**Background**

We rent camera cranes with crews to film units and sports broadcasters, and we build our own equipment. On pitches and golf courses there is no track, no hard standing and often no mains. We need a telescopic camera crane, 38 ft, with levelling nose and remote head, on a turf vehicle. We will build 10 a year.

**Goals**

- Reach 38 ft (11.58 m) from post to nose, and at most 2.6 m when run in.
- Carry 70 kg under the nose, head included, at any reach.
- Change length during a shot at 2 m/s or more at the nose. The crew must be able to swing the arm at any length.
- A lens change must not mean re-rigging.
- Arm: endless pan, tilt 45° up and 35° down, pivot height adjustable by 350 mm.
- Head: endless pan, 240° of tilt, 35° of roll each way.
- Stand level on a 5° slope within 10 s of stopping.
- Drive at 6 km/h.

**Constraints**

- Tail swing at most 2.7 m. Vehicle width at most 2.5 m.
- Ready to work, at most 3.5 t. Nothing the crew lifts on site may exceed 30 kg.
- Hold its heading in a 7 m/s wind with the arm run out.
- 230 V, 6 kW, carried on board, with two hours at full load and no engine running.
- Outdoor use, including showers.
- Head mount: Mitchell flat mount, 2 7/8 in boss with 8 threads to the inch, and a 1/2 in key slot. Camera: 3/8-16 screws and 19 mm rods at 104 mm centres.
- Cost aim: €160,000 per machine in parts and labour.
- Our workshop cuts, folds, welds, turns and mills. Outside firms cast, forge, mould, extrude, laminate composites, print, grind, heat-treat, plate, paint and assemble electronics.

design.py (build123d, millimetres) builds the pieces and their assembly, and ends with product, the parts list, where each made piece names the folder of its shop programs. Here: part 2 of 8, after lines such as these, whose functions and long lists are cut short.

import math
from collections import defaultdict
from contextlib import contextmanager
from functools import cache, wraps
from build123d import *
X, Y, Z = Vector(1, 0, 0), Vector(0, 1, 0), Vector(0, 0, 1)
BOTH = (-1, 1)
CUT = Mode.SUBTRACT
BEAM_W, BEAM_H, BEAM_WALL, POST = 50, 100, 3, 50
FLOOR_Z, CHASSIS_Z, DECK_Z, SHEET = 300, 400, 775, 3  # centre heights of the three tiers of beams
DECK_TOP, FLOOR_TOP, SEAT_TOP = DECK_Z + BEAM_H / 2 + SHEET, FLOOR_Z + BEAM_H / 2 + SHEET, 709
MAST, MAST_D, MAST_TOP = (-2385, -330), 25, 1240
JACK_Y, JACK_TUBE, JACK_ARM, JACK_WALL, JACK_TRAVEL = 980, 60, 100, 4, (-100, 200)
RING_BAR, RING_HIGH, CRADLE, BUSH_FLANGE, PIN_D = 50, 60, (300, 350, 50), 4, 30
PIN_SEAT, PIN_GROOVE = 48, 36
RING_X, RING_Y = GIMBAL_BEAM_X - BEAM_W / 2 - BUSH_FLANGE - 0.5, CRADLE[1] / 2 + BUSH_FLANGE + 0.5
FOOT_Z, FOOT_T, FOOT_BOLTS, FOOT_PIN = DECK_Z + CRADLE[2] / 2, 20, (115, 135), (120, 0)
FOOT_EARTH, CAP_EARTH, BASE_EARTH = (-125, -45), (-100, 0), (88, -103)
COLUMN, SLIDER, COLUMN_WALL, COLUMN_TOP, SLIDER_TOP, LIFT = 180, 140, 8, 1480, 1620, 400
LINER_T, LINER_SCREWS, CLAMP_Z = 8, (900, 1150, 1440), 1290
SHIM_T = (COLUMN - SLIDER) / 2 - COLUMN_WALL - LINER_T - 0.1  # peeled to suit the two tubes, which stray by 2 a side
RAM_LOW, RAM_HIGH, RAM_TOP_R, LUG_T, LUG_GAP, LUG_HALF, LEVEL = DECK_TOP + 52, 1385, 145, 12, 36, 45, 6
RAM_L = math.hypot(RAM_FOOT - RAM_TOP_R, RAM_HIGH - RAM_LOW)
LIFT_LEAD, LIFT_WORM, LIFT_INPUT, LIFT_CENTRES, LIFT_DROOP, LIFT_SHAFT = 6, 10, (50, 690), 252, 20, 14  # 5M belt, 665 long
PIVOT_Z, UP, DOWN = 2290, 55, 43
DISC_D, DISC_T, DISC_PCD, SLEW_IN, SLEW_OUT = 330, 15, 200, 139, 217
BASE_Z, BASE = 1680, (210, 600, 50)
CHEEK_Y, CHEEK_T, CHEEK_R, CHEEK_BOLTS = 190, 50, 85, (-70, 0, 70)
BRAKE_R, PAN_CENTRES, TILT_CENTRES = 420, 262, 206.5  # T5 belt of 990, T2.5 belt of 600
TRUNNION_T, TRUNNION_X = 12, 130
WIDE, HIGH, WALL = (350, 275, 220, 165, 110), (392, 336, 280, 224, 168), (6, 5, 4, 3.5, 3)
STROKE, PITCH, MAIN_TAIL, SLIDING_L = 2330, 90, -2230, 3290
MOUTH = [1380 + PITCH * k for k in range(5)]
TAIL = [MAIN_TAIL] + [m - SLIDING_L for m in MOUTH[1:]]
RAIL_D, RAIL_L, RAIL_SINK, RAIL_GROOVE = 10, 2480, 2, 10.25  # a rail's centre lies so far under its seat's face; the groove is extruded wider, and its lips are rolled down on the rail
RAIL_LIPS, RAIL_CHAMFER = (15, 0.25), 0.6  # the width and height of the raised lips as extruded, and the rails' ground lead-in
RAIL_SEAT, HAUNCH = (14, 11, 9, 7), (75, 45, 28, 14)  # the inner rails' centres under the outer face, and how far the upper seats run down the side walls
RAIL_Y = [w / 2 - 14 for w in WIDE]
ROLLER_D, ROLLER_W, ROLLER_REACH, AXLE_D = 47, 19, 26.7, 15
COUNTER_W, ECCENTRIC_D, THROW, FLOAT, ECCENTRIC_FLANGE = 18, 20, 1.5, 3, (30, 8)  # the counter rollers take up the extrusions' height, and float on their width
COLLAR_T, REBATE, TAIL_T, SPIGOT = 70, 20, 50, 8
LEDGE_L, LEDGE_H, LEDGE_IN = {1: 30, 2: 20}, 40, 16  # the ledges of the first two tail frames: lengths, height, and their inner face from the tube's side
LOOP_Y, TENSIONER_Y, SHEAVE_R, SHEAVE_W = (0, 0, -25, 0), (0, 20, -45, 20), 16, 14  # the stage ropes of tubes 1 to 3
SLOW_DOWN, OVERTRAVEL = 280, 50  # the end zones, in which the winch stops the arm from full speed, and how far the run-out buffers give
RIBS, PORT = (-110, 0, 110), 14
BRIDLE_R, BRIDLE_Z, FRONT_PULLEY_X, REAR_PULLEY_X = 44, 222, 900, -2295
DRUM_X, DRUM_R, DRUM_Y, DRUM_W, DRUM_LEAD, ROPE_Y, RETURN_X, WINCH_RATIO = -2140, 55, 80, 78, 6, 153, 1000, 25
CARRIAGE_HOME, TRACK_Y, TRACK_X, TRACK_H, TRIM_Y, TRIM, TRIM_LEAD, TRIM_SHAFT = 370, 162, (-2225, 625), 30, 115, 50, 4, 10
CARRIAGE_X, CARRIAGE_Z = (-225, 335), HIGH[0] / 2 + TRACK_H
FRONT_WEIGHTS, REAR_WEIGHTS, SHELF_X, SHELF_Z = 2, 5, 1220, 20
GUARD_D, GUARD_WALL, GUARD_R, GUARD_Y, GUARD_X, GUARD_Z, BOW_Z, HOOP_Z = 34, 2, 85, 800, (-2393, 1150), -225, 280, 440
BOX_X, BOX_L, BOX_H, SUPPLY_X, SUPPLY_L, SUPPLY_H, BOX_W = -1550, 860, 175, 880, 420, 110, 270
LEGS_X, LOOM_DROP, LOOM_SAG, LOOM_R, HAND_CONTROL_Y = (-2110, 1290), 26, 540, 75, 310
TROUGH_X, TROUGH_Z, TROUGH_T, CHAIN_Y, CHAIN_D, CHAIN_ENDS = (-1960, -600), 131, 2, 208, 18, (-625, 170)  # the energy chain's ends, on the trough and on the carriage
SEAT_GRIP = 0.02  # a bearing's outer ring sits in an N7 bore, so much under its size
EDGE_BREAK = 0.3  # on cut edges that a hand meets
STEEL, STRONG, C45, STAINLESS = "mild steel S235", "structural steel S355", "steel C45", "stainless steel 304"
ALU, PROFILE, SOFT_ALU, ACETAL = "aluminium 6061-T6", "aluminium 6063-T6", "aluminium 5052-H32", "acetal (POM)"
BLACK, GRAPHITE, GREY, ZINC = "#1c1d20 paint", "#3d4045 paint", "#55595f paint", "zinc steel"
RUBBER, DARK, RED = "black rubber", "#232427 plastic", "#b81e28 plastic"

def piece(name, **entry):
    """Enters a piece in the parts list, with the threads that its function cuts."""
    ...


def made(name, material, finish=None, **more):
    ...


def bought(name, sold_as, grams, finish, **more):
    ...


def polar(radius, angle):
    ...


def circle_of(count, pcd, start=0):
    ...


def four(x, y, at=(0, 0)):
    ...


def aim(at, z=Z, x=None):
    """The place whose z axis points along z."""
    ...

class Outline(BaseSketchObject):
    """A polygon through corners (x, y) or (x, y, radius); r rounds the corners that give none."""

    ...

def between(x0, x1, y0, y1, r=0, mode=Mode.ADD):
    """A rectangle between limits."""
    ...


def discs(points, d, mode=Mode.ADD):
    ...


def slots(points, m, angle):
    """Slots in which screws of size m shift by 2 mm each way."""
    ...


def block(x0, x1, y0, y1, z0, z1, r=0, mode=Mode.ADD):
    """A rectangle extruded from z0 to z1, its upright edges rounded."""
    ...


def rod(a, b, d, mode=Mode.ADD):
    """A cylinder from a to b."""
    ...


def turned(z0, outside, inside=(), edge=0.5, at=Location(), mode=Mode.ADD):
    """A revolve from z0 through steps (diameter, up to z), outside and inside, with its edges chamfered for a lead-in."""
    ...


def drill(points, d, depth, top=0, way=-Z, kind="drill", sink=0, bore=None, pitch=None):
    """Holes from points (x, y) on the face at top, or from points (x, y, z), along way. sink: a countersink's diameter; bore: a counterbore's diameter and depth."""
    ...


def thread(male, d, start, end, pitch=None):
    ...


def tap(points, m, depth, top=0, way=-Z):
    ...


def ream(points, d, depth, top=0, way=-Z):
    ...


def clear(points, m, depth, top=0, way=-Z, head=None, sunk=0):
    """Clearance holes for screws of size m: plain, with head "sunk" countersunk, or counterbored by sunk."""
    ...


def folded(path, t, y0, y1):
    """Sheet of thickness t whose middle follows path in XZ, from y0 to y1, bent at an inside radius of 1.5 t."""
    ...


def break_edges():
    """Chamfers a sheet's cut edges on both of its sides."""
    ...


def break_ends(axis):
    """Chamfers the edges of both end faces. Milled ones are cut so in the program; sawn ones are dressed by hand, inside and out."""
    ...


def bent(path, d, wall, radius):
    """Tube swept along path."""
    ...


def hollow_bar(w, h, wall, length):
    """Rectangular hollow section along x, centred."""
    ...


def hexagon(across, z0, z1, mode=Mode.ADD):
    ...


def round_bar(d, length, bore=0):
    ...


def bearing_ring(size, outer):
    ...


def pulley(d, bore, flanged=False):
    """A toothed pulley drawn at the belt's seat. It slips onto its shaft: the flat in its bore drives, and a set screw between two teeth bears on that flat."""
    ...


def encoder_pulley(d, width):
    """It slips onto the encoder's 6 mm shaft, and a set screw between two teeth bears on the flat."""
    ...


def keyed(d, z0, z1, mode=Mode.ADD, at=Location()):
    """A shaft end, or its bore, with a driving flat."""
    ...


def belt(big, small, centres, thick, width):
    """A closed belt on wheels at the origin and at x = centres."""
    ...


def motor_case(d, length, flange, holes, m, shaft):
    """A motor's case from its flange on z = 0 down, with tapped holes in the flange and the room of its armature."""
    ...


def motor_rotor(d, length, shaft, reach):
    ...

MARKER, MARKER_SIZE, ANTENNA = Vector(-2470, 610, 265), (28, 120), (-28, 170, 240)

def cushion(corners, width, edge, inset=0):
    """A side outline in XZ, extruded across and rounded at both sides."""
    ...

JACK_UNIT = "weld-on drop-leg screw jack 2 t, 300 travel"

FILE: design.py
@bought("Jack tube", JACK_UNIT, 4500, GRAPHITE, material=STEEL)
def make_jack_tube():
    with BuildPart() as p:
        block(-JACK_TUBE / 2, JACK_TUBE / 2, -JACK_TUBE / 2, JACK_TUBE / 2, 320, 880, 5)
        block(-25.2, 25.2, -25.2, 25.2, 320, 800, mode=CUT)
        rod((0, 0, 880), (0, 0, 905), 16)
        rod((-10, 0, 900), (90, 0, 900), 14)
    return p.part


@bought("Jack leg", JACK_UNIT, 3500, ZINC)
def make_jack_leg():
    with BuildPart() as p:
        block(-110, 110, -110, 110, 0, 8, 20)
        block(-25, 25, -25, 25, 8, 800 - JACK_TRAVEL[1])
    return p.part


@made("Monitor mast", STEEL, ZINC)
def make_monitor_mast():
    return round_bar(MAST_D, MAST_TOP - FLOOR_TOP, MAST_D - 4)


@made("Monitor post", STEEL, BLACK)
def make_monitor_post():
    return round_bar(MAST_D, 70, MAST_D - 4)


MONITOR_SCREWS = [(0, 70), (0, 230)]


@bought("Monitor", "field monitor 17 inch, 48 V 30 W, with a spigot socket", 4500, DARK)
def make_monitor():
    """The screen faces +x; the socket is square to the mast, and so is the case."""
    with BuildPart() as p:
        block(-28, 28, -200, 200, 30, 290, 8)
        block(25, 28, -182, 182, 55, 272, mode=CUT)
        turned(-30, [(50, 30)], [(MAST_D + 0.1, 0), (0, 30)], edge=0)
        tap([(0, -25, -15)], 8, 14, way=Y)
        tap([ANTENNA], 6, 12, way=X)
        for s in BOTH:
            tap([(x, s * 200, z) for x, z in MONITOR_SCREWS], 5, 14, way=-s * Y)
    return p.part


@bought("Antenna", "elbow whip antenna for the video link, M6 stud", 25, DARK)
def make_antenna():
    with BuildPart() as p:
        turned(-8, [(6, 0), (12, 24)], edge=0)
        turned(0, [(9, 70), (5, 200)], edge=0, at=aim((0, 0, 16), X))
        thread(True, 6, (0, 0, 0), (0, 0, -8))
    return p.part


SHADE_T = 1.5
SHADE_PATH = [(-200 - SHADE_T / 2, 35), (-200 - SHADE_T / 2, 294), (200 + SHADE_T / 2, 294), (200 + SHADE_T / 2, 35)]


@made("Sun shade", SOFT_ALU, GRAPHITE)
def make_sun_shade():
    """It reaches toward +y from the monitor."""
    with BuildPart() as p:
        folded(SHADE_PATH, SHADE_T, -25, 290)
        with BuildSketch(Plane.YZ):
            Outline((140, 34), (291, 34), (291, 165))
        extrude(amount=210, both=True, mode=CUT)
        break_edges()
        for s in BOTH:
            clear([(s * (200 + SHADE_T), y, z) for y, z in MONITOR_SCREWS], 5, SHADE_T, way=-s * X)
    return p.part


LAMP_ARM = [(-2598 - MAST_D / 2, 0, 330), (-2598 - MAST_D / 2, 0, 945), (-2900, 0, 945)]


@made("Lamp arm", STEEL, BLACK)
def make_lamp_arm():
    with BuildPart() as p:
        bent(LAMP_ARM, MAST_D, 2, 60)
        clear([(x, 0) for x in (-2860, -2740)], 8, MAST_D, 945 + MAST_D / 2)
    return p.part


@bought("Work lamp", "LED work lamp 48 V 18 W", 600, DARK)
def make_work_lamp():
    with BuildPart() as p:
        block(-15, 15, -20, 20, 0, 30, 4)
        turned(-45, [(70, -10), (100, 45)], [(0, 39), (86, 45)], edge=4, at=aim((0, 0, 70), -Y))
        tap([(0, 0)], 8, 22, way=Z)
    return p.part


@bought("Flight case", "remote head desk with three handwheels and its lead, in an aluminium flight case 360 x 290 x 150", 8000, "aluminium", material=ALU)
def make_flight_case():
    with BuildPart() as p:
        block(-180, 180, -145, 145, 0, 150, 18)
        fillet(p.edges().group_by(Axis.Z)[-1], 12)
        block(-183, 183, -148, 148, 100, 114, 20)
        for s in BOTH:
            block(s * 100 - 20, s * 100 + 20, -154, -140, 80, 125)
    return p.part


@bought("Generator", "inverter generator 2 kW", 21000, "#1f9c8c plastic")
def make_generator():
    shape = cushion([(-190, 0, 35), (190, 0, 35), (190, 230, 70), (90, 320, 60), (-190, 320, 70)], 290, 30)
    with BuildPart() as p:
        add(shape)
        with BuildSketch(Plane.XZ):
            with Locations((-35, 262)):
                SlotOverall(200, 44)
        extrude(amount=150, both=True, mode=CUT)
    return p.part


@bought("Jack pad", "outrigger pad 300 x 300 x 40", 3400, "#d8693a plastic", material="HDPE")
def make_jack_pad():
    with BuildPart() as p:
        with BuildSketch():
            RectangleRounded(300, 300, 40)
            with Locations((115, 0)):
                SlotOverall(110, 28, rotation=90, mode=CUT)
        extrude(amount=40)
    return p.part


@bought("Extinguisher", "fire extinguisher 1 kg with floor bracket", 2000, "#c0281e paint")
def make_extinguisher():
    with BuildPart() as p:
        block(-72, 30, -34, 34, 0, 5, 6)
        turned(5, [(80, 200), (28, 245)], edge=12)
        block(-15, 60, -10, 10, 240, 255, 4)
        clear([(-60, s * 22) for s in BOTH], 6, 5, 5)
    return p.part


# ================================================================ levelling column
@made("Ram lug", STRONG, BLACK)
def make_ram_lug():
    """It reaches through the deck, and sits astride its beam, to whose top and webs it is welded."""
    foot, web = RAM_LOW - DECK_TOP + SHEET, BEAM_W / 2 + 0.15
    half = [(web, -foot, 2), (web, 10 - foot - BEAM_H, 2), (LUG_HALF, 10 - foot - BEAM_H, 8), (LUG_HALF, SHEET - foot, 0), (25, 30, 25)]
    with BuildPart() as p:
        with BuildSketch():
            Outline(*half, *[(-x, z, r) for x, z, r in half[::-1]])
        extrude(amount=LUG_T)
        ream([(0, 0)], 20, LUG_T, LUG_T)
    return p.part


@made("Column lug", STRONG, BLACK)
def make_column_lug():
    foot = RAM_TOP_R - COLUMN / 2
    with BuildPart() as p:
        with BuildSketch():
            Outline((-foot, -LUG_HALF, 0), (30, -25, 25), (30, 25, 25), (-foot, LUG_HALF, 0))
        extrude(amount=LUG_T)
        ream([(0, 0)], 20, LUG_T, LUG_T)
    return p.part


@bought("Ram pin", "ISO 7379 shoulder screw 20 x 60, M16", 250, "blackened steel")
def make_ram_pin():
    grip = LUG_GAP + 2 * LUG_T
    with BuildPart() as p:
        turned(-grip - 22, [(16, -grip), (19.96, 0), (30, 14)], edge=0)
        hexagon(10, 7, 14, CUT)
        thread(True, 16, (0, 0, -grip), (0, 0, -grip - 22))
    return p.part


@made("Ring end bar", STRONG, BLACK)
def make_ring_end_bar():
    with BuildPart() as p:
        Box(2 * RING_Y, RING_BAR, RING_HIGH)
        ream([(0, RING_BAR / 2, 0)], PIN_D, RING_BAR, way=-Y)
        tap([(0, RING_BAR / 2 - PIN_GROOVE, -RING_HIGH / 2)], 8, (RING_HIGH - PIN_D) / 2 + 2, way=Z)
    return p.part


@made("Ring side bar", STRONG, BLACK)
def make_ring_side_bar():
    with BuildPart() as p:
        Box(2 * RING_X, RING_BAR, RING_HIGH)
        ream([(0, RING_BAR / 2, 0)], PIN_D + 6, RING_BAR, way=-Y)
    return p.part


@made("Gimbal bush", "phosphor bronze")
def make_gimbal_bush():
    with BuildPart() as p:
        turned(-BUSH_FLANGE, [(48, 0), (PIN_D + 6.05, RING_BAR)], [(PIN_D + 0.1, RING_BAR)])
    return p.part


PIN_L = RING_BAR + BUSH_FLANGE + 1


@made("Gimbal pin", "alloy steel 42CrMo4", "blackened steel")
def make_gimbal_pin():
    with BuildPart() as p:
        turned(-PIN_SEAT, [(PIN_D - 0.03, -PIN_GROOVE - 4.5), (PIN_D - 6, 4.5 - PIN_GROOVE), (PIN_D - 0.03, PIN_L), (48, PIN_L + 12)])
        tap([(0, 0)], 10, 22, PIN_L + 12)  # for a puller
    return p.part


WORM_BOLTS, NUT_BOLTS, WORM_HALF, WORM_HIGH = four(92, 55), circle_of(4, 70, 45), 75, 110
CRADLE_UNDER = DECK_Z - CRADLE[2] / 2


@made("Cradle", STRONG, BLACK)
def make_cradle():
    with BuildPart() as p:
        Box(*CRADLE)
        drill([(0, 0)], 40, CRADLE[2], CRADLE[2] / 2)
        drill([(-130, 0)], 16, CRADLE[2], CRADLE[2] / 2)
        tap(four(*FOOT_BOLTS), 20, CRADLE[2], CRADLE[2] / 2)
        ream([FOOT_PIN], 12, 20, CRADLE[2] / 2)
        tap(WORM_BOLTS, 10, 32, -CRADLE[2] / 2, Z)
        for s in BOTH:
            ream([(0, s * CRADLE[1] / 2, 0)], PIN_D, PIN_SEAT + 3, way=-s * Y)
            add(Solid.make_cone(PIN_D / 2 - 0.15, 0, 0.3 * PIN_D, Plane(aim((0, s * (CRADLE[1] / 2 - PIN_SEAT - 3), 0), -s * Y))), mode=CUT)  # the drill's point
            tap([(0, s * (CRADLE[1] / 2 - PIN_GROOVE), -CRADLE[2] / 2)], 8, (CRADLE[2] - PIN_D) / 2 + 2, way=Z)
    return p.part


@piece("Locating pin", bought="ISO2338 12x40")
def make_locating_pin():
    with BuildPart() as p:
        turned(0, [(12, 40)], edge=1.2)
    return p.part


@made("Column foot", STRONG, BLACK)
def make_column_foot():
    with BuildPart() as p:
        with BuildSketch():
            RectangleRounded(CRADLE[0] - 6, CRADLE[1] - 16, 20)
            Circle(52, mode=CUT)
        extrude(amount=FOOT_T)
        break_edges()
        clear(four(*FOOT_BOLTS), 20, FOOT_T, FOOT_T)
        drill([FOOT_PIN], 12.2, FOOT_T, FOOT_T)
        drill([(-130, 0)], 16, FOOT_T, FOOT_T)
        tap([FOOT_EARTH], 6, FOOT_T, FOOT_T)
    return p.part


COLUMN_FOOT, NUT_PLATE_T = FOOT_Z + FOOT_T, 20
COLUMN_BOX_Z, COLUMN_BOX_SCREWS, MAINS_Z = 990, four(45, 45), 1515
ACCESSORY_HOLES = [(s * 45, z) for s in BOTH for z in (1080, 1150, 1220)]


@made("Column tube", STRONG, BLACK)
def make_column_tube():
    with BuildPart() as p:
        with BuildSketch(Plane.XY.offset(COLUMN_FOOT)):
            RectangleRounded(COLUMN, COLUMN, 2 * COLUMN_WALL)
            RectangleRounded(COLUMN - 2 * COLUMN_WALL, COLUMN - 2 * COLUMN_WALL, COLUMN_WALL, mode=CUT)
        extrude(amount=COLUMN_TOP - COLUMN_FOOT)
        break_ends(Axis.Z)
        for way in (X, Y, -X, -Y):
            clear([way * (COLUMN / 2) + Z * z for z in LINER_SCREWS], 6, COLUMN_WALL, way=-way)
            drill([way * (COLUMN / 2) + Z * CLAMP_Z], 36, COLUMN_WALL, way=-way)
        tap([(x, -COLUMN / 2, COLUMN_BOX_Z + z) for x, z in COLUMN_BOX_SCREWS], 5, COLUMN_WALL, way=Y)
        for way in (X, Y, -X, -Y):
            drill([way * (COLUMN / 2) + Z.cross(way) * y + Z * z for y, z in ACCESSORY_HOLES], 10, COLUMN_WALL, way=-way, kind="tap", sink=11)
    return p.part


@made("Column collar", STRONG, BLACK)
def make_column_collar():
    with BuildPart() as p:
        with BuildSketch():
            RectangleRounded(COLUMN + 36, COLUMN + 36, 25)
            RectangleRounded(COLUMN + 0.3, COLUMN + 0.3, 2 * COLUMN_WALL, mode=CUT)
        extrude(amount=15)
    return p.part


@made("Clamp boss", STRONG, BLACK)
def make_clamp_boss():
    with BuildPart() as p:
        turned(1 - COLUMN_WALL, [(35.8, 0), (44, 18)])
        tap([(0, 0)], 20, 17 + COLUMN_WALL, 18)
    return p.part


@made("Column liner", ACETAL, "black plastic")
def make_column_liner():
    with BuildPart() as p:
        block(-58, 58, COLUMN_FOOT + 25, COLUMN_TOP, 0, LINER_T, 5)
        drill([(0, z) for z in LINER_SCREWS], 7, LINER_T, LINER_T, kind="seat")
    return p.part


@bought("Liner shim", "laminated aluminium peel shim 6 thick, in layers of 0.1, cut to size", 770, "aluminium")
def make_liner_shim():
    with BuildPart() as p:
        block(-58, 58, COLUMN_FOOT + 25, COLUMN_TOP, 0, SHIM_T, 5)
        clear([(0, z) for z in LINER_SCREWS], 6, SHIM_T, SHIM_T)
        drill([(0, CLAMP_Z)], 24, SHIM_T, SHIM_T)
    return p.part


@bought("Column grommet", "rubber grommet for a 36 mm hole in an 8 mm wall, bore 28", 8, RUBBER, material="rubber")
def make_column_grommet():
    with BuildPart() as p:
        turned(-COLUMN_WALL - 2, [(41, -COLUMN_WALL), (36, 0), (41, 2)], [(28, 2)], edge=0)
    return p.part


@made("Slider tube", STRONG, BLACK)
def make_slider_tube():
    length = SLIDER_TOP - 20 - COLUMN_FOOT - NUT_PLATE_T
    with BuildPart() as p:
        hollow_bar(SLIDER, SLIDER, COLUMN_WALL, length)
        drill([(length / 2 - SLIDER_TOP + 20 + MAINS_Z, 0)], 36, COLUMN_WALL, SLIDER / 2)
    return p.part


@made("Nut plate", STRONG, BLACK)
def make_nut_plate():
    with BuildPart() as p:
        with BuildSketch():
            RectangleRounded(SLIDER - 2, SLIDER - 2, 16)
            Circle(24.3, mode=CUT)
        extrude(amount=NUT_PLATE_T)
        tap(NUT_BOLTS, 8, NUT_PLATE_T, NUT_PLATE_T)
    return p.part


@made("Column cap", STRONG, BLACK)
def make_column_cap():
    with BuildPart() as p:
        with BuildSketch():
            Circle(120)
            Circle(20, mode=CUT)
        extrude(amount=20)
        tap(circle_of(8, DISC_PCD, 22.5), 10, 20, 20)
        tap([CAP_EARTH], 6, 20, 0, Z)
    return p.part


LIFT_SCREW, LIFT_NUT_L = "lead screw Tr32x6 with bronze flange nut and end stop", 64
WORM_HUB = 89.9  # the screw's end slips into the gearbox's hollow output: its shoulder bears the load, its flat drives, and an end washer holds it down


@bought("Lift screw", LIFT_SCREW, 3300, "steel")
def make_lift_screw():
    top = COLUMN_FOOT - 16 + LIFT_NUT_L + LIFT - CRADLE_UNDER
    with BuildPart() as p:
        turned(0, [(32, top), (44, top + 10)], edge=0)
        keyed(24.97, 1 - WORM_HUB, 0)
        chamfer(p.edges().group_by(Axis.Z)[0], 1)
        tap([(0, 0)], 10, 22, 1 - WORM_HUB, Z)
    return p.part


@bought("Lift nut", LIFT_SCREW, 1100, "phosphor bronze")
def make_lift_nut():
    with BuildPart() as p:
        turned(-16, [(90, 0), (48, LIFT_NUT_L - 16)], [(32.06, LIFT_NUT_L - 16)], edge=0)
        clear(NUT_BOLTS, 8, 16, -16, Z, sunk=8)
    return p.part


WORM_BOX = "worm gearbox 10:1 with hollow output and thrust bearing, 25 kN"
WORM_Z = LIFT_INPUT[1] - CRADLE_UNDER
WORM_PLATE_SCREWS = [(-85, 32), (-85, -32), (-20, 34), (-20, -34)]


@bought("Lift gearbox", WORM_BOX, 8500, GREY)
def make_lift_gearbox():
    with BuildPart() as p:
        block(-WORM_HALF, WORM_HALF, -WORM_HALF, WORM_HALF, -WORM_HIGH, 0, 8)
        block(-106, 106, -WORM_HALF, WORM_HALF, -14, 0, 8)
        turned(-WORM_HIGH, [(50.06, -75), (82, -45), (50.06, 0)], edge=0, mode=CUT)
        rod((LIFT_INPUT[0], -60, WORM_Z), (LIFT_INPUT[0], WORM_HALF, WORM_Z), 18.06, CUT)
        clear(WORM_BOLTS, 10, 14)
        tap([(LIFT_INPUT[0] + x, WORM_HALF, WORM_Z + z) for x, z in WORM_PLATE_SCREWS], 8, 20, way=-Y)
    return p.part


@bought("Lift worm wheel", WORM_BOX, 1500, "phosphor bronze")
def make_lift_worm_wheel():
    with BuildPart() as p:
        turned(-WORM_HUB, [(50, -74.9), (81.6, -45.1), (50, 0)], edge=0)
        keyed(25, -WORM_HUB, 0, CUT)
    return p.part


@bought("Lift worm", WORM_BOX, 400, "steel")
def make_lift_worm():
    with BuildPart() as p:
        rod((0, 0, -59.9 - WORM_HALF), (0, 0, 12), 18)
        keyed(LIFT_SHAFT, 12, 36)
    return p.part


LIFT_MOTOR = "brushed DC motor 48 V 1 kW, 2000 rpm, with multi-turn absolute encoder"
LIFT_MOTOR_AT = polar(LIFT_CENTRES, -LIFT_DROOP)


@bought("Lift motor", LIFT_MOTOR, 5200, BLACK)
def make_lift_motor():
    return motor_case(100, 200, 104, 40, 6, LIFT_SHAFT)


@bought("Lift armature", LIFT_MOTOR, 1800, "steel")
def make_lift_armature():
    return motor_rotor(100, 200, LIFT_SHAFT, 36)


@made("Lift motor plate", STEEL, BLACK)
def make_lift_motor_plate():
    x, z = LIFT_MOTOR_AT
    with BuildPart() as p:
        with BuildSketch():
            Outline((-100, 45), (40, 45), (x + 58, z + 56), (x + 58, z - 56), (x - 58, z - 56), (0, -48), (-100, -48), r=10)
            discs([(0, 0), LIFT_MOTOR_AT], 26, CUT)
            slots(four(40, 40, LIFT_MOTOR_AT), 6, -LIFT_DROOP)
        extrude(amount=8)
        break_edges()
        clear(WORM_PLATE_SCREWS, 8, 8, 8)
    return p.part


@bought("Lift big pulley", "toothed pulley 5M, 40 teeth, 15 wide, with set screw", 150, "aluminium")
def make_lift_big_pulley():
    return pulley(62.5, LIFT_SHAFT)


@bought("Lift small pulley", "toothed pulley 5M, 24 teeth, 15 wide, with flanges and set screw", 60, "aluminium")
def make_lift_small_pulley():
    return pulley(37, LIFT_SHAFT, flanged=True)


@bought("Lift belt", "toothed belt 5M 665 x 15", 40, RUBBER, material="rubber")
def make_lift_belt():
    return belt(62.5, 37, LIFT_CENTRES, 2, 15)


RAM_UNIT, RAM_BARREL, BALL_D = "double-acting hydraulic cylinder 50/32 x 140 with ball eyes and load-holding valves", 385, 36


def ball_eye(z):
    rod((0, -12, z), (0, 12, z), 58)
    with Locations((0, 0, z)):
        Sphere(BALL_D / 2 + 0.03, rotation=(90, 0, 0), mode=CUT)


@bought("Ram barrel", RAM_UNIT, 4800, BLACK)
def make_ram_barrel():
    with BuildPart() as p:
        turned(60, [(62, RAM_BARREL - 35), (70, RAM_BARREL)], [(0, 80), (50.06, RAM_BARREL - 40), (32.06, RAM_BARREL)], edge=0)
        block(-18, 18, -10, 10, 21, 61)
        block(-16, 16, 25, 52, 130, 180, 4)
        ball_eye(0)
    return p.part


@bought("Ram rod", RAM_UNIT, 3000, "chrome")
def make_ram_rod():
    with BuildPart() as p:
        turned(200, [(50, 230), (32, RAM_L - 50)], edge=0)
        block(-11, 11, -10, 10, RAM_L - 51, RAM_L - 21)
        ball_eye(RAM_L)
    return p.part


@bought("Ram ball", RAM_UNIT, 100, "steel")
def make_ram_ball():
    with BuildPart() as p:
        with BuildSketch(Plane.XZ):
            Circle(BALL_D / 2)
            Rectangle(25, LUG_GAP)
            between(10.05, BALL_D, -LUG_GAP / 2, LUG_GAP / 2, mode=Mode.INTERSECT)
        revolve(axis=Axis.Z)
    return p.part


@bought("Column box", "levelling and lift controller 48 V 40 A with two-axis inclinometer", 2500, "#b9c4d2 paint")
def make_column_box():
    with BuildPart() as p:
        block(-80, 80, -35, 35, 0, 60, 8)
        block(-80, 80, -55, 55, 0, 4, 6)
        clear(COLUMN_BOX_SCREWS, 5, 4, 4)
    return p.part


# ================================================================ fulcrum
PAN_RING_D, PAN_RING_T, ENCODER_PULLEY_D, SLEW_T = 238, 17, 31, 28
CALIPER_Y, CALIPER_PINS, CALIPER_BOLTS = -147, [(0, -150), (0, -262)], [(s * 28, -188) for s in BOTH]
BUFFER_BRACKET_Y, BUFFER_BRACKET_T, BUFFER_BRACKET_BOLTS, BASE_FLAT = 122, 50, (-45, 30, 80), 116
PAN_RING_SCREWS, TORQUE_ARM = circle_of(3, 72, 60), (0, 108)


@made("Pan disc", STAINLESS)
def make_pan_disc():
    with BuildPart() as p:
        with BuildSketch():
            Circle(DISC_D / 2)
            Circle(20, mode=CUT)
        extrude(amount=DISC_T)
        break_edges()
        clear(circle_of(8, DISC_PCD, 22.5), 10, DISC_T, DISC_T, head="sunk")
        tap(circle_of(12, SLEW_IN), 8, DISC_T, DISC_T)
        tap(PAN_RING_SCREWS, 5, DISC_T, DISC_T)
    return p.part


@bought("Pan pulley", "toothed pulley T5, 150 teeth, 10 wide, bored to order", 1500, "aluminium")
def make_pan_pulley():
    with BuildPart() as p:
        turned(0, [(PAN_RING_D, PAN_RING_T - 2), (170, PAN_RING_T)], [(110, PAN_RING_T)])
        clear(circle_of(12, SLEW_IN), 8, PAN_RING_T, PAN_RING_T)
    return p.part


SLEW = "crossed roller bearing RU178, 115 x 240 x 28, 135 kN and 12 kN m static, sealed and preloaded, outer ring tapped M8"  # its screws are of class 12.9


@bought("Pan bearing inner ring", SLEW, 2700, "steel")
def make_pan_bearing_inner_ring():
    with BuildPart() as p:
        turned(0, [(174, 9), (182, 19), (174, SLEW_T)], [(115, SLEW_T)], edge=0)
        clear(circle_of(12, SLEW_IN), 8, SLEW_T, SLEW_T, sunk=9)
    return p.part


@bought("Pan bearing outer ring", SLEW, 4100, "steel")
def make_pan_bearing_outer_ring():
    with BuildPart() as p:
        turned(0, [(240, SLEW_T)], [(174.06, 8.97), (182.06, 19.03), (174.06, SLEW_T)], edge=0)
        tap(circle_of(12, SLEW_OUT, 15), 8, SLEW_T, SLEW_T)
    return p.part


PAN_SLIP_RING, PAN_STATOR_H, PAN_ROTOR_H = "slip ring IP65, 250 V, 3 ways of 32 A, 10 of 2 A and HD-SDI, with torque arm", BASE_Z + BASE[2] - SLIDER_TOP - DISC_T, 25


@bought("Pan slip ring", PAN_SLIP_RING, 450, "aluminium")
def make_pan_slip_ring():
    with BuildPart() as p:
        turned(0, [(86, 4), (56, PAN_STATOR_H - 0.1)], [(0, 20), (30.06, PAN_STATOR_H - 0.1)], edge=0)
        clear(PAN_RING_SCREWS, 5, 4, 4)
    return p.part


@bought("Pan slip ring rotor", PAN_SLIP_RING, 250, DARK)
def make_pan_slip_ring_rotor():
    with BuildPart() as p:
        turned(20.1, [(30, PAN_STATOR_H), (56, PAN_STATOR_H + PAN_ROTOR_H)], edge=0)
        block(-10, 10, 0, TORQUE_ARM[1] + 10, PAN_STATOR_H, PAN_STATOR_H + 2, 4)
        clear([TORQUE_ARM], 5, 2, PAN_STATOR_H + 2)
    return p.part


ENCODER_SCREWS = [(-28, 0), (28, 0)]


@made("Fulcrum base", ALU, BLACK)
def make_fulcrum_base():
    t = BASE[2]
    with BuildPart() as p:
        with BuildSketch() as plan:
            RectangleRounded(BASE[1], BASE[0], 25)
            Circle(124)
            fillet(plan.vertices().filter_by(lambda v: abs(v.X) < 124), 25)
            Rectangle(2 * BASE[1], 2 * BASE_FLAT, mode=Mode.INTERSECT)  # the flats clear the main tube when it runs into its buffers
            Circle(91, mode=CUT)
        extrude(amount=t)
        break_ends(Axis.Z)
        clear(circle_of(12, SLEW_OUT, 15), 8, t, t, sunk=15)
        clear([(s * (CHEEK_Y + CHEEK_T / 2), y) for s in BOTH for y in CHEEK_BOLTS], 12, t, 0, Z, sunk=15)
        ream([(y, x) for x, y in CALIPER_PINS], 20, t, t)
        clear([(s * (BUFFER_BRACKET_Y + BUFFER_BRACKET_T / 2), -x) for s in BOTH for x in BUFFER_BRACKET_BOLTS], 12, t, 0, Z, sunk=15)
        tap([(BASE_EARTH[1], -BASE_EARTH[0])], 6, 16, t)
        drill([(PAN_CENTRES, 0)], 45, t, t)
        tap([TORQUE_ARM[::-1]], 5, 14, t)
        tap([(PAN_CENTRES + y, x) for x, y in ENCODER_SCREWS], 4, 14, 0, Z)
    return p.part


CHEEK_DROP, TILT_BEARING = PIVOT_Z - BASE_Z - BASE[2], (60, 110, 22)
BEARING_COVER_T, BEARING_COVER_SCREWS = 3, circle_of(6, 128)

@made("Cheek", ALU, BLACK)
def make_cheek():
    with BuildPart() as p:
        with BuildSketch():
            Circle(CHEEK_R)
            Outline((-CHEEK_R, 0), (-98, -CHEEK_DROP), (98, -CHEEK_DROP), (CHEEK_R, 0))
            Circle(51, mode=CUT)
        extrude(amount=CHEEK_T)
        rod((0, 0, CHEEK_T - TILT_BEARING[2] - 2), (0, 0, CHEEK_T), TILT_BEARING[1] - SEAT_GRIP, CUT)
        block(-58, 58, -350, -255, 0, 20, 16, CUT)
        break_ends(Axis.Z)
        drill([(0, -TILT_CENTRES)], 45, CHEEK_T, CHEEK_T)
        drill([(0, -BRAKE_R)], 16.25, CHEEK_T, CHEEK_T)
        tap([(x, y - TILT_CENTRES) for x, y in ENCODER_SCREWS], 4, 14, 0, Z)
        tap([(x, -CHEEK_DROP, CHEEK_T / 2) for x in CHEEK_BOLTS], 12, 36, way=Y)
        tap(BEARING_COVER_SCREWS, 4, 14, 0, Z)
    return p.part


@made("Bearing cover", SOFT_ALU, BLACK)
def make_bearing_cover():
    with BuildPart() as p:
        turned(0, [(146, BEARING_COVER_T)], [(60, BEARING_COVER_T)], edge=0)
        clear(BEARING_COVER_SCREWS, 4, BEARING_COVER_T, BEARING_COVER_T)
    return p.part


@bought("Tilt bearing inner ring", "ball bearing 6212-2RS", 250, "steel")
def make_tilt_bearing_inner_ring():
    return bearing_ring(TILT_BEARING, False)


@bought("Tilt bearing outer ring", "ball bearing 6212-2RS", 530, "steel")
def make_tilt_bearing_outer_ring():
    return bearing_ring(TILT_BEARING, True)


TRUNNION_BOLTS = [(s * TRUNNION_X, z) for s in BOTH for z in RIBS]
TOOLING_HOLES = [(s * 70, 0) for s in BOTH]
TRUNNION_GAP = CHEEK_Y + 2 - WIDE[0] / 2 - TRUNNION_T
TRUNNION_END = CHEEK_Y + CHEEK_T + 5 - WIDE[0] / 2 - TRUNNION_T


@made("Trunnion plate", STRONG, BLACK)
def make_trunnion_plate():
    with BuildPart() as p:
        block(-TRUNNION_X - 25, TRUNNION_X + 25, RIBS[0] - 22, RIBS[2] + 22, 0, TRUNNION_T, 20)
        break_edges()
        drill([(0, 0)], 50, TRUNNION_T, TRUNNION_T)
        clear(TOOLING_HOLES, 6, TRUNNION_T, TRUNNION_T)
        clear(TRUNNION_BOLTS, 10, TRUNNION_T, TRUNNION_T, sunk=7.5)
    return p.part


@made("Trunnion", STRONG)
def make_trunnion():
    with BuildPart() as p:
        turned(4 - TRUNNION_T, [(49.8, 0), (70, TRUNNION_GAP), (TILT_BEARING[0] + 0.01, TRUNNION_GAP + TILT_BEARING[2]), (58, TRUNNION_END)])
        tap(circle_of(2, 36), 6, 16, TRUNNION_END)
    return p.part


TILT_PULLEY_D, TILT_PINION_D = 95, 18.6


@bought("Tilt pulley", "toothed pulley T2.5, 120 teeth, 6 wide, bored to order", 200, BLACK)
def make_tilt_pulley():
    with BuildPart() as p:
        turned(0, [(TILT_PULLEY_D, 10)])
        clear(circle_of(2, 36), 6, 10, 10)
    return p.part


@bought("Tilt pinion", "toothed pulley T2.5, 24 teeth, 6 wide, with flanges and set screw", 8, "aluminium")
def make_tilt_pinion():
    return encoder_pulley(TILT_PINION_D, 10)


@bought("Tilt belt", "toothed belt T2.5 600 x 6", 6, RUBBER, material="rubber")
def make_tilt_belt():
    return belt(TILT_PULLEY_D, TILT_PINION_D, TILT_CENTRES, 1, 6)


@bought("Pan pinion", "toothed pulley T5, 20 teeth, 10 wide, with flanges and set screw", 25, "aluminium")
def make_pan_pinion():
    return encoder_pulley(ENCODER_PULLEY_D, 14)


@bought("Pan belt", "toothed belt T5 990 x 10", 25, RUBBER, material="rubber")
def make_pan_belt():
    return belt(PAN_RING_D, ENCODER_PULLEY_D, PAN_CENTRES, 1.2, 10)


ENCODER = "incremental encoder 5 V, 5000 lines, differential A/B"


def encoder_shaft(reach):
    with BuildPart() as p:
        rod((0, 0, -19.9), (0, 0, 4), 6)
        keyed(6, 4, reach)
    return p.part


@bought("Encoder", ENCODER, 130, DARK)
def make_encoder():
    with BuildPart() as p:
        with BuildSketch():
            Circle(23)
            SlotOverall(70, 18)
            slots(ENCODER_SCREWS, 4, 90)
        extrude(amount=3)
        rod((0, 0, -38), (0, 0, 0), 40)
        rod((0, 0, -20), (0, 0, 3), 6.06, CUT)
    return p.part


@bought("Tilt encoder shaft", ENCODER, 10, "steel")
def make_tilt_encoder_shaft():
    return encoder_shaft(16)


@bought("Pan encoder shaft", ENCODER, 12, "steel")
def make_pan_encoder_shaft():
    return encoder_shaft(41)


SECTOR_T, PAD_D, SECTOR_SPARE = 6, 50, 5  # the slots run on past the buffers' stroke, and never strike the brake bolts
SECTOR_BOLTS = [(s * x, RIBS[0]) for s in BOTH for x in (365, 425)]
PAD_T = CHEEK_Y - WIDE[0] / 2 - SECTOR_T


@made("Brake sector", STAINLESS)
def make_brake_sector():
    with BuildPart() as p:
        with BuildSketch():
            Circle(BRAKE_R + 42)
            Circle(BRAKE_R - 62, mode=CUT)
            between(-500, 500, RIBS[0] + 22, 500, mode=CUT)
            SlotArc(Edge.make_three_point_arc(polar(BRAKE_R, -90 - UP - SECTOR_SPARE), (0, -BRAKE_R), polar(BRAKE_R, DOWN + SECTOR_SPARE - 90)), 16.6, mode=CUT)
        extrude(amount=SECTOR_T)
        break_edges()
        clear(SECTOR_BOLTS, 10, SECTOR_T, SECTOR_T)
    return p.part


@made("Brake pad", "phenolic laminate", "#5a4630 plastic")
def make_brake_pad():
    return round_bar(PAD_D, PAD_T, 16.5)


@made("Brake bolt", STAINLESS)
def make_brake_bolt():
    grip = 2 * PAD_T + SECTOR_T + CHEEK_T
    with BuildPart() as p:
        turned(-8, [(PAD_D - 10, 0), (16, grip + 42)])
        thread(True, 16, (0, 0, grip + 42), (0, 0, grip - 8))
    return p.part


@bought("Handwheel", "spoked handwheel DIN 950, 200, tapped M16", 900, "#8f1d26 paint")
def make_handwheel():
    with BuildPart() as p:
        turned(44, [(200, 64)], [(160, 64)], edge=0)
        fillet(p.edges().filter_by(GeomType.CIRCLE), 8)
        turned(0, [(42, 57)], edge=2)
        with BuildSketch(Plane.XY.offset(49)):
            with PolarLocations(0, 3):
                Outline((15, -10), (88, -7), (88, 7), (15, 10))
        extrude(amount=6)
        tap([(0, 0)], 16, 57, 57)
    return p.part


TILT_BUFFER, TILT_BUFFER_X = (50, 60), 450


def tilt_buffer_seat(tilt):
    """Where the buffer stands that the main tube's underside meets at this tilt, from the tilt axis, and the way it points."""
    along, up = Vector(polar(1, -tilt)), Vector(polar(1, 90 - tilt))
    return along * math.copysign(TILT_BUFFER_X, tilt) - up * (HIGH[0] / 2 + TILT_BUFFER[1]), up


@made("Buffer bracket", ALU, BLACK)
def make_buffer_bracket():
    (rear, a), (front, b) = seats = [tilt_buffer_seat(tilt) for tilt in (-UP, DOWN)]
    a, b = (Z.cross(up) * (TILT_BUFFER[0] / 2 + 2) for up in (a, b))
    with BuildPart() as p:
        with BuildSketch():
            corners = [tuple(v)[:2] for v in (rear + a, rear - a, front + b, front - b)]
            Outline((corners[0][0], -CHEEK_DROP), *corners[:2], (45, 42 - CHEEK_DROP, 60), *corners[2:], (BASE[0] / 2, -CHEEK_DROP))
        extrude(amount=BUFFER_BRACKET_T)
        tap([(x, -CHEEK_DROP, BUFFER_BRACKET_T / 2) for x in BUFFER_BRACKET_BOLTS], 12, 32, way=Y)
        for at, up in seats:
            tap([at + Z * (BUFFER_BRACKET_T / 2)], 10, 18, way=-up)
    return p.part


@bought("Tilt buffer", "polyurethane buffer 50 x 60 on a steel plate with M10 stud, 90 Shore A, 170 J at 24 mm", 190, "#232427 plastic")
def make_tilt_buffer():
    """A pair of them stops the arm, run right out, from 10 degrees a second within 3 degrees."""
    with BuildPart() as p:
        turned(-14, [(10, 0), TILT_BUFFER], edge=1)
        thread(True, 10, (0, 0, 0), (0, 0, -14))
    return p.part


# The caliper floats on two pins, and its lever pinches the disc between two pads: 100 to 150 N on the knob hold 1070 to 1600 N m. Its z = 0 is the disc's underside.
CALIPER_HALF, CALIPER_SPAN, CALIPER_JAW, CALIPER_GAP, CALIPER_FLOAT = 45, (-126, -170, -230, -284), 32, 4, 2  # half width; nose, throat, heel and tail
CALIPER_PAD, CALIPER_TOP, BRAKE_LEVER_L = (70, 28, 10), BASE_Z - SLIDER_TOP - CALIPER_FLOAT, 250


def pad_pocket(z0, z1):
    w, l = CALIPER_PAD[0] / 2 + 0.2, CALIPER_PAD[1] / 2 + 0.2
    block(-w, w, CALIPER_Y - l, CALIPER_Y + l, z0, z1, 6.5, CUT)


@made("Pan caliper", ALU, BLACK)
def make_pan_caliper():
    nose, throat, heel, tail = CALIPER_SPAN
    with BuildPart() as p:
        block(-CALIPER_HALF, CALIPER_HALF, tail, nose, DISC_T + CALIPER_GAP, CALIPER_TOP, 8)
        block(-CALIPER_HALF, CALIPER_HALF, heel, throat, -CALIPER_GAP, DISC_T + CALIPER_GAP)
        pad_pocket(DISC_T, DISC_T + CALIPER_PAD[2])
        drill(CALIPER_PINS[:1], 20.25, 26, CALIPER_TOP)
        drill(CALIPER_PINS[1:], 20.25, CALIPER_TOP - DISC_T - CALIPER_GAP, CALIPER_TOP)
        tap(CALIPER_BOLTS, 12, 34, -CALIPER_GAP, Z)
    return p.part


@made("Caliper jaw", ALU, BLACK)
def make_caliper_jaw():
    nose, _, heel, _ = CALIPER_SPAN
    floor, under = -CALIPER_PAD[2] - 2, -CALIPER_GAP - CALIPER_JAW
    with BuildPart() as p:
        block(-CALIPER_HALF, CALIPER_HALF, heel, nose, under, -CALIPER_GAP, 8)
        pad_pocket(floor, 0)
        tap([(0, CALIPER_Y)], 12, floor - under, under, Z)
        clear(CALIPER_BOLTS, 12, CALIPER_JAW, under, Z, sunk=15)
    return p.part


@bought("Caliper pad", "steel-backed brake pad 70 x 28 x 10, friction 0.35", 110, "#5a4630 plastic")
def make_caliper_pad():
    with BuildPart() as p:
        block(-CALIPER_PAD[0] / 2, CALIPER_PAD[0] / 2, -CALIPER_PAD[1] / 2, CALIPER_PAD[1] / 2, 0, CALIPER_PAD[2], 7)
    return p.part


@piece("Caliper pin", bought="ISO2338 20x70")
def make_caliper_pin():
    with BuildPart() as p:
        turned(0, [(20, 70)], edge=1.5)
    return p.part


@bought("Brake lever", "ratcheting clamp lever M12 x 34, 250 long, with ball knob", 420, DARK)
def make_brake_lever():
    with BuildPart() as p:
        turned(-62, [(28, -34), (12, 0)], edge=0.5)
        rod((0, 0, -48), (BRAKE_LEVER_L, 0, -48), 14)
        with Locations((BRAKE_LEVER_L, 0, -48)):
            Sphere(16)
        thread(True, 12, (0, 0, 0), (0, 0, -34))
    return p.part


# ================================================================ arm
TRACK_SCREWS = [TRACK_X[1] - 20 - 60 * k for k in (*range(0, 45, 5), 46)]  # every fifth hole of the rail's 60 mm pitch
CORNER, CORNER_Z = 25, HIGH[0] / 2 - 13
HOOD_BOLTS, TAIL_BOLTS = [(x, CORNER_Z) for x in (820, 1010, 1200)], [(x, z) for x in (-2175, -2110) for z in (RIBS[0], RIBS[2])]
SHELF_BOLTS, GUARD_BOLTS = four(95, RIBS[2] / 2, (SHELF_X, RIBS[2] / 2)), [(GUARD_X[1] + s * 40, RIBS[0]) for s in BOTH]
GUIDE_Y = WIDE[0] / 2 - 12
GUIDE_SCREWS = {"Box": (BOX_X, BOX_L, (-380, 0, 380)), "Supply": (SUPPLY_X, SUPPLY_L, (-160, 160))}
BOX_STOPS = {name: four(length / 2 + 5.3, GUIDE_Y - 7, (x, 0)) for name, (x, length, _) in GUIDE_SCREWS.items()}
# A bar magnet under the first tube and one under the carriage each pass 3 mm from a sensor's face, and hold it switched through the whole end zone and the buffers' stroke
MAGNET, MAGNET_SCREWS, MAGNET_GAP, TUBE_MAGNET, SENSOR_L = (380, 20, 18), (12, 368), 3, (5, -22), 32
SENSORS = {"in": (TAIL[1] + TUBE_MAGNET[0] + SLOW_DOWN, TUBE_MAGNET[1], -HIGH[0] / 2), "out": (CARRIAGE_HOME + CARRIAGE_X[0] - STROKE + SLOW_DOWN, 0, HIGH[0] / 2)}
SENSOR_FACES = {"in": -HIGH[1] / 2 - MAGNET[2] - MAGNET_GAP, "out": CARRIAGE_Z - MAGNET[2] - MAGNET_GAP}  # both look up
END_BUFFER, STOP_BLOCK, STOP_BLOCK_SCREWS = (60, 50, 18), (70, 50, 21), (-18, 18)
END_BUFFERS = {-1: 1, 1: 2}  # end to end on each block: running out at full speed and load the arm brings 885 J, and eight take 1080 J
END_STOPS = {end: x + end * (END_BUFFERS[end] * END_BUFFER[0] + STOP_BLOCK[0] / 2) for end, x in zip(BOTH, (TAIL[1] - TAIL_T, TAIL[1] + STROKE))}
HAND_HOLE, PULLEY_WINDOW = (-1700, -DRUM_R), (60, 104)  # behind the side panels, for the nuts of the winch ropes; and where the front pulley dips through the top
HATCH, HATCH_SCREWS = (130, 70, 2), four(55, 25)
ARM_EARTHS = {"tail": (-2040, RIBS[0]), "pivot": (190, RIBS[0]), "front": (1050, RIBS[0])}  # on the right side
SIDE_PANEL_X, SIDE_PANEL_T = (-1920, -900), 1.5
SIDE_PANEL_SCREWS = [(x, z) for x in (SIDE_PANEL_X[0] + 15, sum(SIDE_PANEL_X) / 2, SIDE_PANEL_X[1] - 15) for z in RIBS[::2]]
TROUGH_SCREWS = [(TROUGH_X[0] + 80 + 300 * k, CORNER_Z) for k in range(5)]


STOP_M, SEAT_RUN = 10, 30  # the catch screws are set with thread locker


def ports(k):
    """Where the screw ports lie in the section of tube k."""
    heights = RIBS if k == 0 else (-36, 0, 36) if k == 4 else (56 - HIGH[k] / 2, HIGH[k] / 2 - 56)
    return [(s * (WIDE[k] - PORT) / 2, z) for s in BOTH for z in heights]


def end_ports(k):
    return [(y, z) for y, z in ports(k) if z]


def port_holes(points, depth, top, way=-Z, sunk=9):
    """Coarse holes for the M8 screws into a tube's ports, which stray by 1 mm."""
    drill(points, 10, depth, top, way, sink=16 + 2 * EDGE_BREAK, bore=(16, sunk))


def hatch_at(k):
    """The middle of the inspection covers on the sides of sliding tube k."""
    return MOUTH[k] - 120, ports(k)[0][1] + 45


def stop_at(k):
    """The screw in sliding tube k that catches the next tube's tail frame if a rope parts."""
    return TAIL[k + 1] + STROKE + OVERTRAVEL + STOP_M / 2, max(z for _, z in ports(k))


def stop_block_screws(end):
    return [(END_STOPS[end] + x, z) for x in STOP_BLOCK_SCREWS for z in RIBS[::2]]


def rail_groove(y, face, out, groove):
    """A rail's groove in a face that looks up (1) or down (-1). While it is wider than the rail, its lips stand proud."""
    if groove > RAIL_D:
        between(y - RAIL_LIPS[0] / 2, y + RAIL_LIPS[0] / 2, face, face + out * RAIL_LIPS[1])
    discs([(y, face + out * ((groove - RAIL_D) / 2 - RAIL_SINK))], groove, CUT)


def tube_section(k, groove):
    """The extrusion of tube k: walls, screw ports, grooved seats for the rails, and under a sliding tube the rib for its cable trolley."""
    w, h, t = WIDE[k] / 2, HIGH[k] / 2, WALL[k]
    with BuildSketch() as section:
        RectangleRounded(2 * w, 2 * h, 5)
        RectangleRounded(2 * (w - t), 2 * (h - t), 2, mode=CUT)
        half_port = 12 if k == 0 else PORT / 2
        for y, z in ports(k):
            s = math.copysign(1, y)
            Outline((s * (w - 1), z - half_port), (s * (w - PORT), z - half_port, 3), (s * (w - PORT), z + half_port, 3), (s * (w - 1), z + half_port))
        for s, up in four(1, 1):
            if k == 0:
                Outline((s * (w - 2), up * (h - 2)), (s * (w - CORNER), up * (h - 2)), (s * (w - CORNER), up * (h - CORNER), 4), (s * (w - 2), up * (h - CORNER)))
            else:
                root, deep = (20, WALL[k] + 8) if up < 0 else (11, 10)  # the lower rails bear on the mouth rollers
                Outline((s * (w - 2), up * (h - 2)), (s * (RAIL_Y[k] - 13), up * (h - 2)), (s * (RAIL_Y[k] - 5), up * (h - deep), 2), (s * (w - 2), up * (h - root)))
            if k < 4:
                y, face = RAIL_Y[k + 1], h - RAIL_SEAT[k] - RAIL_SINK
                if up > 0:  # the tail rollers press upward, on a seat that is one with the side wall
                    seat = [(y - SEAT_RUN, h - t), (y - 8, face), (w - t - 14, face), (w - t - 4, face - 10), (w - t, face - HAUNCH[k]), (w - 2, face - HAUNCH[k]), (w - 2, h - 2), (y - SEAT_RUN, h - 2)]
                else:
                    seat = [(y - 11, h - 1), (y - 7.5, face), (y + 7.5, face), (y + 11, h - 1)]
                Outline(*[(s * a, up * b) for a, b in seat])
                rail_groove(s * y, up * face, -up, groove)
            if k:
                rail_groove(s * RAIL_Y[k], up * h, up, groove)
        if k:
            y = RAIL_Y[k] - 22
            Outline(*[(y + s * a, -h - b) for s in BOTH for a, b in ((2, -1), (2, 3), (6, 3), (6, 6))[::s]])
    return section.sketch


def arm_tube(k, groove):
    """Tube k from its tail at x = 0, with its rails' grooves as extruded or as rolled shut."""
    length, w, h = MOUTH[k] - TAIL[k], WIDE[k] / 2, HIGH[k] / 2
    extrude(Plane.YZ * tube_section(k, groove), length, dir=X)
    tap([(0, y, z) for y, z in (ports(k) if k == 0 else end_ports(k))], 8, 28, way=X)
    tap([(length, y, z) for y, z in (ports(k) if k == 4 else end_ports(k))], 8, 28, way=-X)
    if 0 < k < 4:
        x, z = stop_at(k)
        for s in BOTH:
            tap([(x - TAIL[k], s * w, z)], STOP_M, PORT, way=-s * Y)
        x, z = hatch_at(k)
        for s in BOTH:
            drill([(x - TAIL[k], s * w, z)], 40, WALL[k], way=-s * Y)
            tap([(x + a - TAIL[k], s * w, z + b) for a, b in HATCH_SCREWS], 3, WALL[k], way=-s * Y)
    if k == 1:
        tap([(TUBE_MAGNET[0] + x, TUBE_MAGNET[1]) for x in MAGNET_SCREWS], 4, WALL[k], -h, Z)


@made("Main tube", ALU, GRAPHITE, set=True)
def make_main_tube(groove=RAIL_D):
    w, h = WIDE[0] / 2, HIGH[0] / 2
    with BuildPart() as p:
        arm_tube(0, groove)
        for s in BOTH:
            side = lambda points: [(x - MAIN_TAIL, s * w, z) for x, z in points]
            tap(side(TRUNNION_BOLTS + SECTOR_BOLTS + GUARD_BOLTS + TAIL_BOLTS + (SHELF_BOLTS if s < 0 else [])), 10, PORT, way=-s * Y)
            tap(side(HOOD_BOLTS), 10, 28, way=-s * Y)
            tap(side(SIDE_PANEL_SCREWS), 5, PORT, way=-s * Y)
            drill(side([HAND_HOLE]), 70, WALL[0], way=-s * Y)
            clear(side([(RETURN_X, 0), *stop_block_screws(-1), *stop_block_screws(1)]), 10, PORT, way=-s * Y)
            tap([(x - MAIN_TAIL, s * TRACK_Y) for x in TRACK_SCREWS], 5, 17, h)
            tap([(x + dx - MAIN_TAIL, s * GUIDE_Y) for x, _, places in GUIDE_SCREWS.values() for dx in places], 6, 18, -h, Z)
            tap([(x - MAIN_TAIL, s * GUIDE_Y) for x in LEGS_X], 12, CORNER, -h, Z)
        tap([(x - MAIN_TAIL, y) for stops in BOX_STOPS.values() for x, y in stops], 6, CORNER, -h, Z)
        drill([(FRONT_PULLEY_X - MAIN_TAIL, s * PULLEY_WINDOW[0]) for s in BOTH], PULLEY_WINDOW[1], RAIL_SEAT[0] + RAIL_SINK, h)
        tap([(x - MAIN_TAIL, -w, z) for x, z in ARM_EARTHS.values()], 6, PORT, way=Y)
        tap([(x - MAIN_TAIL, w, z) for x, z in TROUGH_SCREWS], 5, 14, way=-Y)
        for x, y, z in SENSORS.values():
            drill([(x - MAIN_TAIL, y, z)], 12, WALL[0], way=Z if z < 0 else -Z, kind="tap", pitch=1)
    return p.part


def sliding_tube(k, groove):
    with BuildPart() as p:
        arm_tube(k, groove)
    return p.part


@made("Side panel", SOFT_ALU, GRAPHITE)
def make_side_panel():
    with BuildPart() as p:
        block(*SIDE_PANEL_X, RIBS[0] - 15, RIBS[2] + 15, 0, SIDE_PANEL_T, 8)
        break_edges()
        clear(SIDE_PANEL_SCREWS, 5, SIDE_PANEL_T, SIDE_PANEL_T)
    return p.part


@made("Tube 1", ALU, GREY, set=True)
def make_tube_1(groove=RAIL_D):
    return sliding_tube(1, groove)


@made("Tube 2", ALU, GREY, set=True)
def make_tube_2(groove=RAIL_D):
    return sliding_tube(2, groove)


@made("Tube 3", ALU, GREY, set=True)
def make_tube_3(groove=RAIL_D):
    return sliding_tube(3, groove)


@made("Tube 4", ALU, GREY, set=True)
def make_tube_4(groove=RAIL_D):
    return sliding_tube(4, groove)


@made("Guide rail", "hardened shaft steel", "chrome")
def make_guide_rail():
    with BuildPart() as p:
        turned(0, [(RAIL_D, RAIL_L)], edge=RAIL_CHAMFER)
    return p.part


@made("Inspection cover", SOFT_ALU, GREY)
def make_inspection_cover():
    with BuildPart() as p:
        block(-HATCH[0] / 2, HATCH[0] / 2, -HATCH[1] / 2, HATCH[1] / 2, 0, HATCH[2], 8)
        clear(HATCH_SCREWS, 3, HATCH[2], HATCH[2], head="sunk")
    return p.part


def mouth_axle_z(k):
    return HIGH[k + 1] / 2 - RAIL_SINK + ROLLER_REACH


def tail_axle_z(k):
    return HIGH[k - 1] / 2 - RAIL_SEAT[k - 1] - ROLLER_REACH


def collar_half(k):
    return WIDE[k] / 2 + 12


def tail_half(k):
    return WIDE[k] / 2 + 8


def notch(y, width, z0, z1):
    """A round-cornered notch for a roller or sheave, at top and bottom."""
    for up in BOTH:
        between(y - width / 2, y + width / 2, up * z0, up * z1, 5.5, CUT)


def roller_notches(k, loaded, z0, z1, mode=Mode.ADD):
    """Notches for the four rollers of tube k. Of the loaded pair the left one guides and the right one floats; the counter rollers have their bush's flange inboard."""
    for s, up in four(1, 1):
        half = (COUNTER_W + FLOAT if up != loaded else ROLLER_W + FLOAT * (s < 0)) / 2 + 0.2
        between(s * (RAIL_Y[k] - half - ECCENTRIC_FLANGE[1] * (up != loaded)), s * (RAIL_Y[k] + half), up * z0, up * z1, 5.5, mode)


def buffers(k):
    return [(s * (RAIL_Y[k + 1] - 27), HIGH[k + 1] / 2 + 34) for s in BOTH]


def loom_y(k):
    return RAIL_Y[k] - 22


COLLAR_OVER, COLLAR_UNDER, ROPE_OFF = 42, 56, 11


def collar(k):
    """The frame at the mouth of tube k, with z = 0 on the tube's end: it carries the rollers for the next tube and the sheaves of its own ropes."""
    w, h, inner, face, axle = collar_half(k), HIGH[k] / 2, HIGH[k + 1] / 2, COLLAR_T - REBATE, mouth_axle_z(k)
    with BuildPart() as p:
        with BuildSketch(Plane.XY.offset(-REBATE)):
            Outline((-w, h + COLLAR_OVER, 14), (-w, -h - COLLAR_UNDER, 30), (w, -h - COLLAR_UNDER, 30), (w, h + COLLAR_OVER, 14))
            RectangleRounded(WIDE[k + 1] + 8, HIGH[k + 1] + 8, 6, mode=CUT)
            roller_notches(k + 1, -1, inner - 10, axle + ROLLER_D / 2 + 5, CUT)
            if k:
                notch(LOOP_Y[k], SHEAVE_W + 0.4, inner - 10, axle + SHEAVE_R + 8)
            between(loom_y(k + 1) - TROLLEY_W / 2 - 3, RAIL_Y[k + 1], -inner - SHOE[1] - 3, 10 - inner, 5.5, CUT)  # the trolley's shoe runs in here
        extrude(amount=COLLAR_T)
        with BuildSketch(Plane.XY.offset(-REBATE)):
            between(-WIDE[k] / 2 - FLOAT / 2, WIDE[k] / 2 + FLOAT / 2, -h - FLOAT, h + 0.3, 5.2)  # it hangs on the tube's top, and leaves room for the extrusion's tolerance
            if k:
                between(loom_y(k) - 10, loom_y(k) + 10, -h - 8 - FLOAT, 10 - h, 5.2)
                between(TENSIONER_Y[k] - 8, TENSIONER_Y[k] + 8, -h - ROPE_OFF - 8, h + ROPE_OFF + 8, 5.2)  # for the rope ends of the collar behind
        extrude(amount=REBATE, mode=CUT)
        break_ends(Axis.Z)
        port_holes(end_ports(k), face, face)
        for s, up in four(1, 1):
            drill([(s * w, up * axle, face / 2)], AXLE_D, w, way=-s * X, kind="ream", sink=AXLE_D + 1)
        tap([(RAIL_Y[k + 1] + 26, up * axle) for up in BOTH], 6, face / 2 - 5, face)
        tap(buffers(k), 6, 14, face)
        if k < 3:
            clear([(y, up * (inner + ROPE_OFF)) for y in (LOOP_Y[k + 1], TENSIONER_Y[k + 1]) for up in BOTH], TERMINALS["Rope socket"][0], face, face)
        tap([(loom_y(k), -h - COLLAR_UNDER, face / 2 - 10)], 6, 16, way=Y)
    return p.part


@made("Main collar", ALU, BLACK)
def make_main_collar():
    return collar(0)


@made("Collar 1", ALU, BLACK)
def make_collar_1():
    return collar(1)


@made("Collar 2", ALU, BLACK)
def make_collar_2():
    return collar(2)


@made("Collar 3", ALU, BLACK)
def make_collar_3():
    return collar(3)


TAIL_ROPE, TAIL_SET_SCREW, FAIRLEAD_D, FAIRLEADS = 7, 34, 12, [(s * ROPE_Y, DRUM_R) for s in BOTH]
# Every rope ends in a terminal of its own, whose stud is pushed through a plain hole. At one end two nuts draw its collar onto the frame; at the other they draw the rope taut.
TERMINALS = {"Winch terminal": (10, 9, 50), "Rope terminal": (8, 7.5, 40), "Rope socket": (6, 11, 28)}  # thread, and the sleeve's diameter and length
TERMINAL_STUD, TAKE_UP, CARRIAGE_TAKE_UP, WINCH_ROPE_Z, FRONT_ROPE_Y = 88, 24, 16, {-1: -60, 1: -36}, {2: 14, 3: -39, 4: -14}
TAIL_ROPES_Y = {side: [s * (29 + 7 * side + 28 * k) for s in BOTH for k in range(3)] for side in BOTH}  # the carriage ropes fan out by 1.2 degrees at most, to leave a socket spanner room


def tail_frame(k):
    """The frame on the tail of tube k, with z = 0 on the tube's end: it carries the tail rollers, the rear sheaves and the rope ends."""
    w, h, axle = tail_half(k), HIGH[k] / 2, tail_axle_z(k)
    with BuildPart() as p:
        with BuildSketch(Plane.XY.offset(-TAIL_T)):
            ear, shoulder = WIDE[0] / 2 - PORT - 3, axle + ROLLER_REACH - RAIL_SINK - 3  # both pass the tube around them with 3 to spare
            quarter = [(ear, 13, 8), (ROPE_Y + 12, 24, 5), (ROPE_Y + 12, 72, 5), (ear, 85, 8), (ear, RIBS[2] + 24, 4), (w, RIBS[2] + 31, 6)] * (k == 1)
            quarter += [(w, shoulder, 4)] + [(RAIL_Y[k] - 8, shoulder, 0), (RAIL_Y[k] - SEAT_RUN, h + (19 if k == 1 else 16), 0)] * (k < 4)
            half = [(y, -z, r) for y, z, r in quarter[::-1]] + quarter
            Outline(*half, *[(-y, z, r) for y, z, r in half[::-1]])
        extrude(amount=TAIL_T)
        pilot, floor = RAIL_Y[k + 1] - 13 if k < 4 else RAIL_Y[k] - 21, h - WALL[k] - 0.3
        top = [(pilot, h - RAIL_SEAT[k] - RAIL_SINK), (RAIL_Y[k + 1] - SEAT_RUN, floor)] if k < 4 else [(pilot, floor)]
        on_ledges = k in LEDGE_L
        with BuildSketch():  # the spigot leaves room for the extrusion's tolerance; only on the two light frames does it bear on the tube's floor
            Outline(*[(s * y, z) for s in BOTH for y, z in [(pilot, on_ledges * FLOAT / 2 - floor), *[(a, b - FLOAT) for a, b in top]][::s]], r=3)
        extrude(amount=SPIGOT)
        if on_ledges:
            seat = ports(k)[0][1] + PORT / 2
            with BuildSketch():  # the ledges stand on the tube's lower screw ports, and put the rollers' load into its side walls
                for s in BOTH:
                    between(s * (WIDE[k] / 2 - LEDGE_IN), s * (WIDE[k] / 2 - WALL[k] - FLOAT / 2), seat, seat + LEDGE_H, 0.5)
            extrude(amount=LEDGE_L[k])
        with BuildSketch(Plane.XY.offset(-TAIL_T)):
            RectangleRounded(WIDE[k] - 44, HIGH[k] - 116, 16)
            roller_notches(k, 1, axle - ROLLER_D / 2 - 5, h + 30)
            if k < 4:
                for up in BOTH:
                    between(LOOP_Y[k] - SHEAVE_W / 2 - 0.2, LOOP_Y[k] + SHEAVE_W / 2 + 0.2, up * (axle - SHEAVE_R - 8), up * (h + 30), 5.5)
        extrude(amount=TAIL_T + SPIGOT, mode=CUT)
        port_holes(end_ports(k), TAIL_T, -TAIL_T, Z)
        for s, up in four(1, 1):
            ream([(s * w, up * axle, -TAIL_T / 2)], AXLE_D, w, way=-s * X)
        tap([(RAIL_Y[k] - TAIL_SET_SCREW, up * axle) for up in BOTH], 6, TAIL_T / 2 - 5, -TAIL_T, Z)
        for side in BOTH:
            for name, places in rope_ends(k, side).items():
                clear(places, TERMINALS[name][0], TAIL_T)
        if k == 1:
            ream(FAIRLEADS, FAIRLEAD_D, TAIL_T)
    return p.part
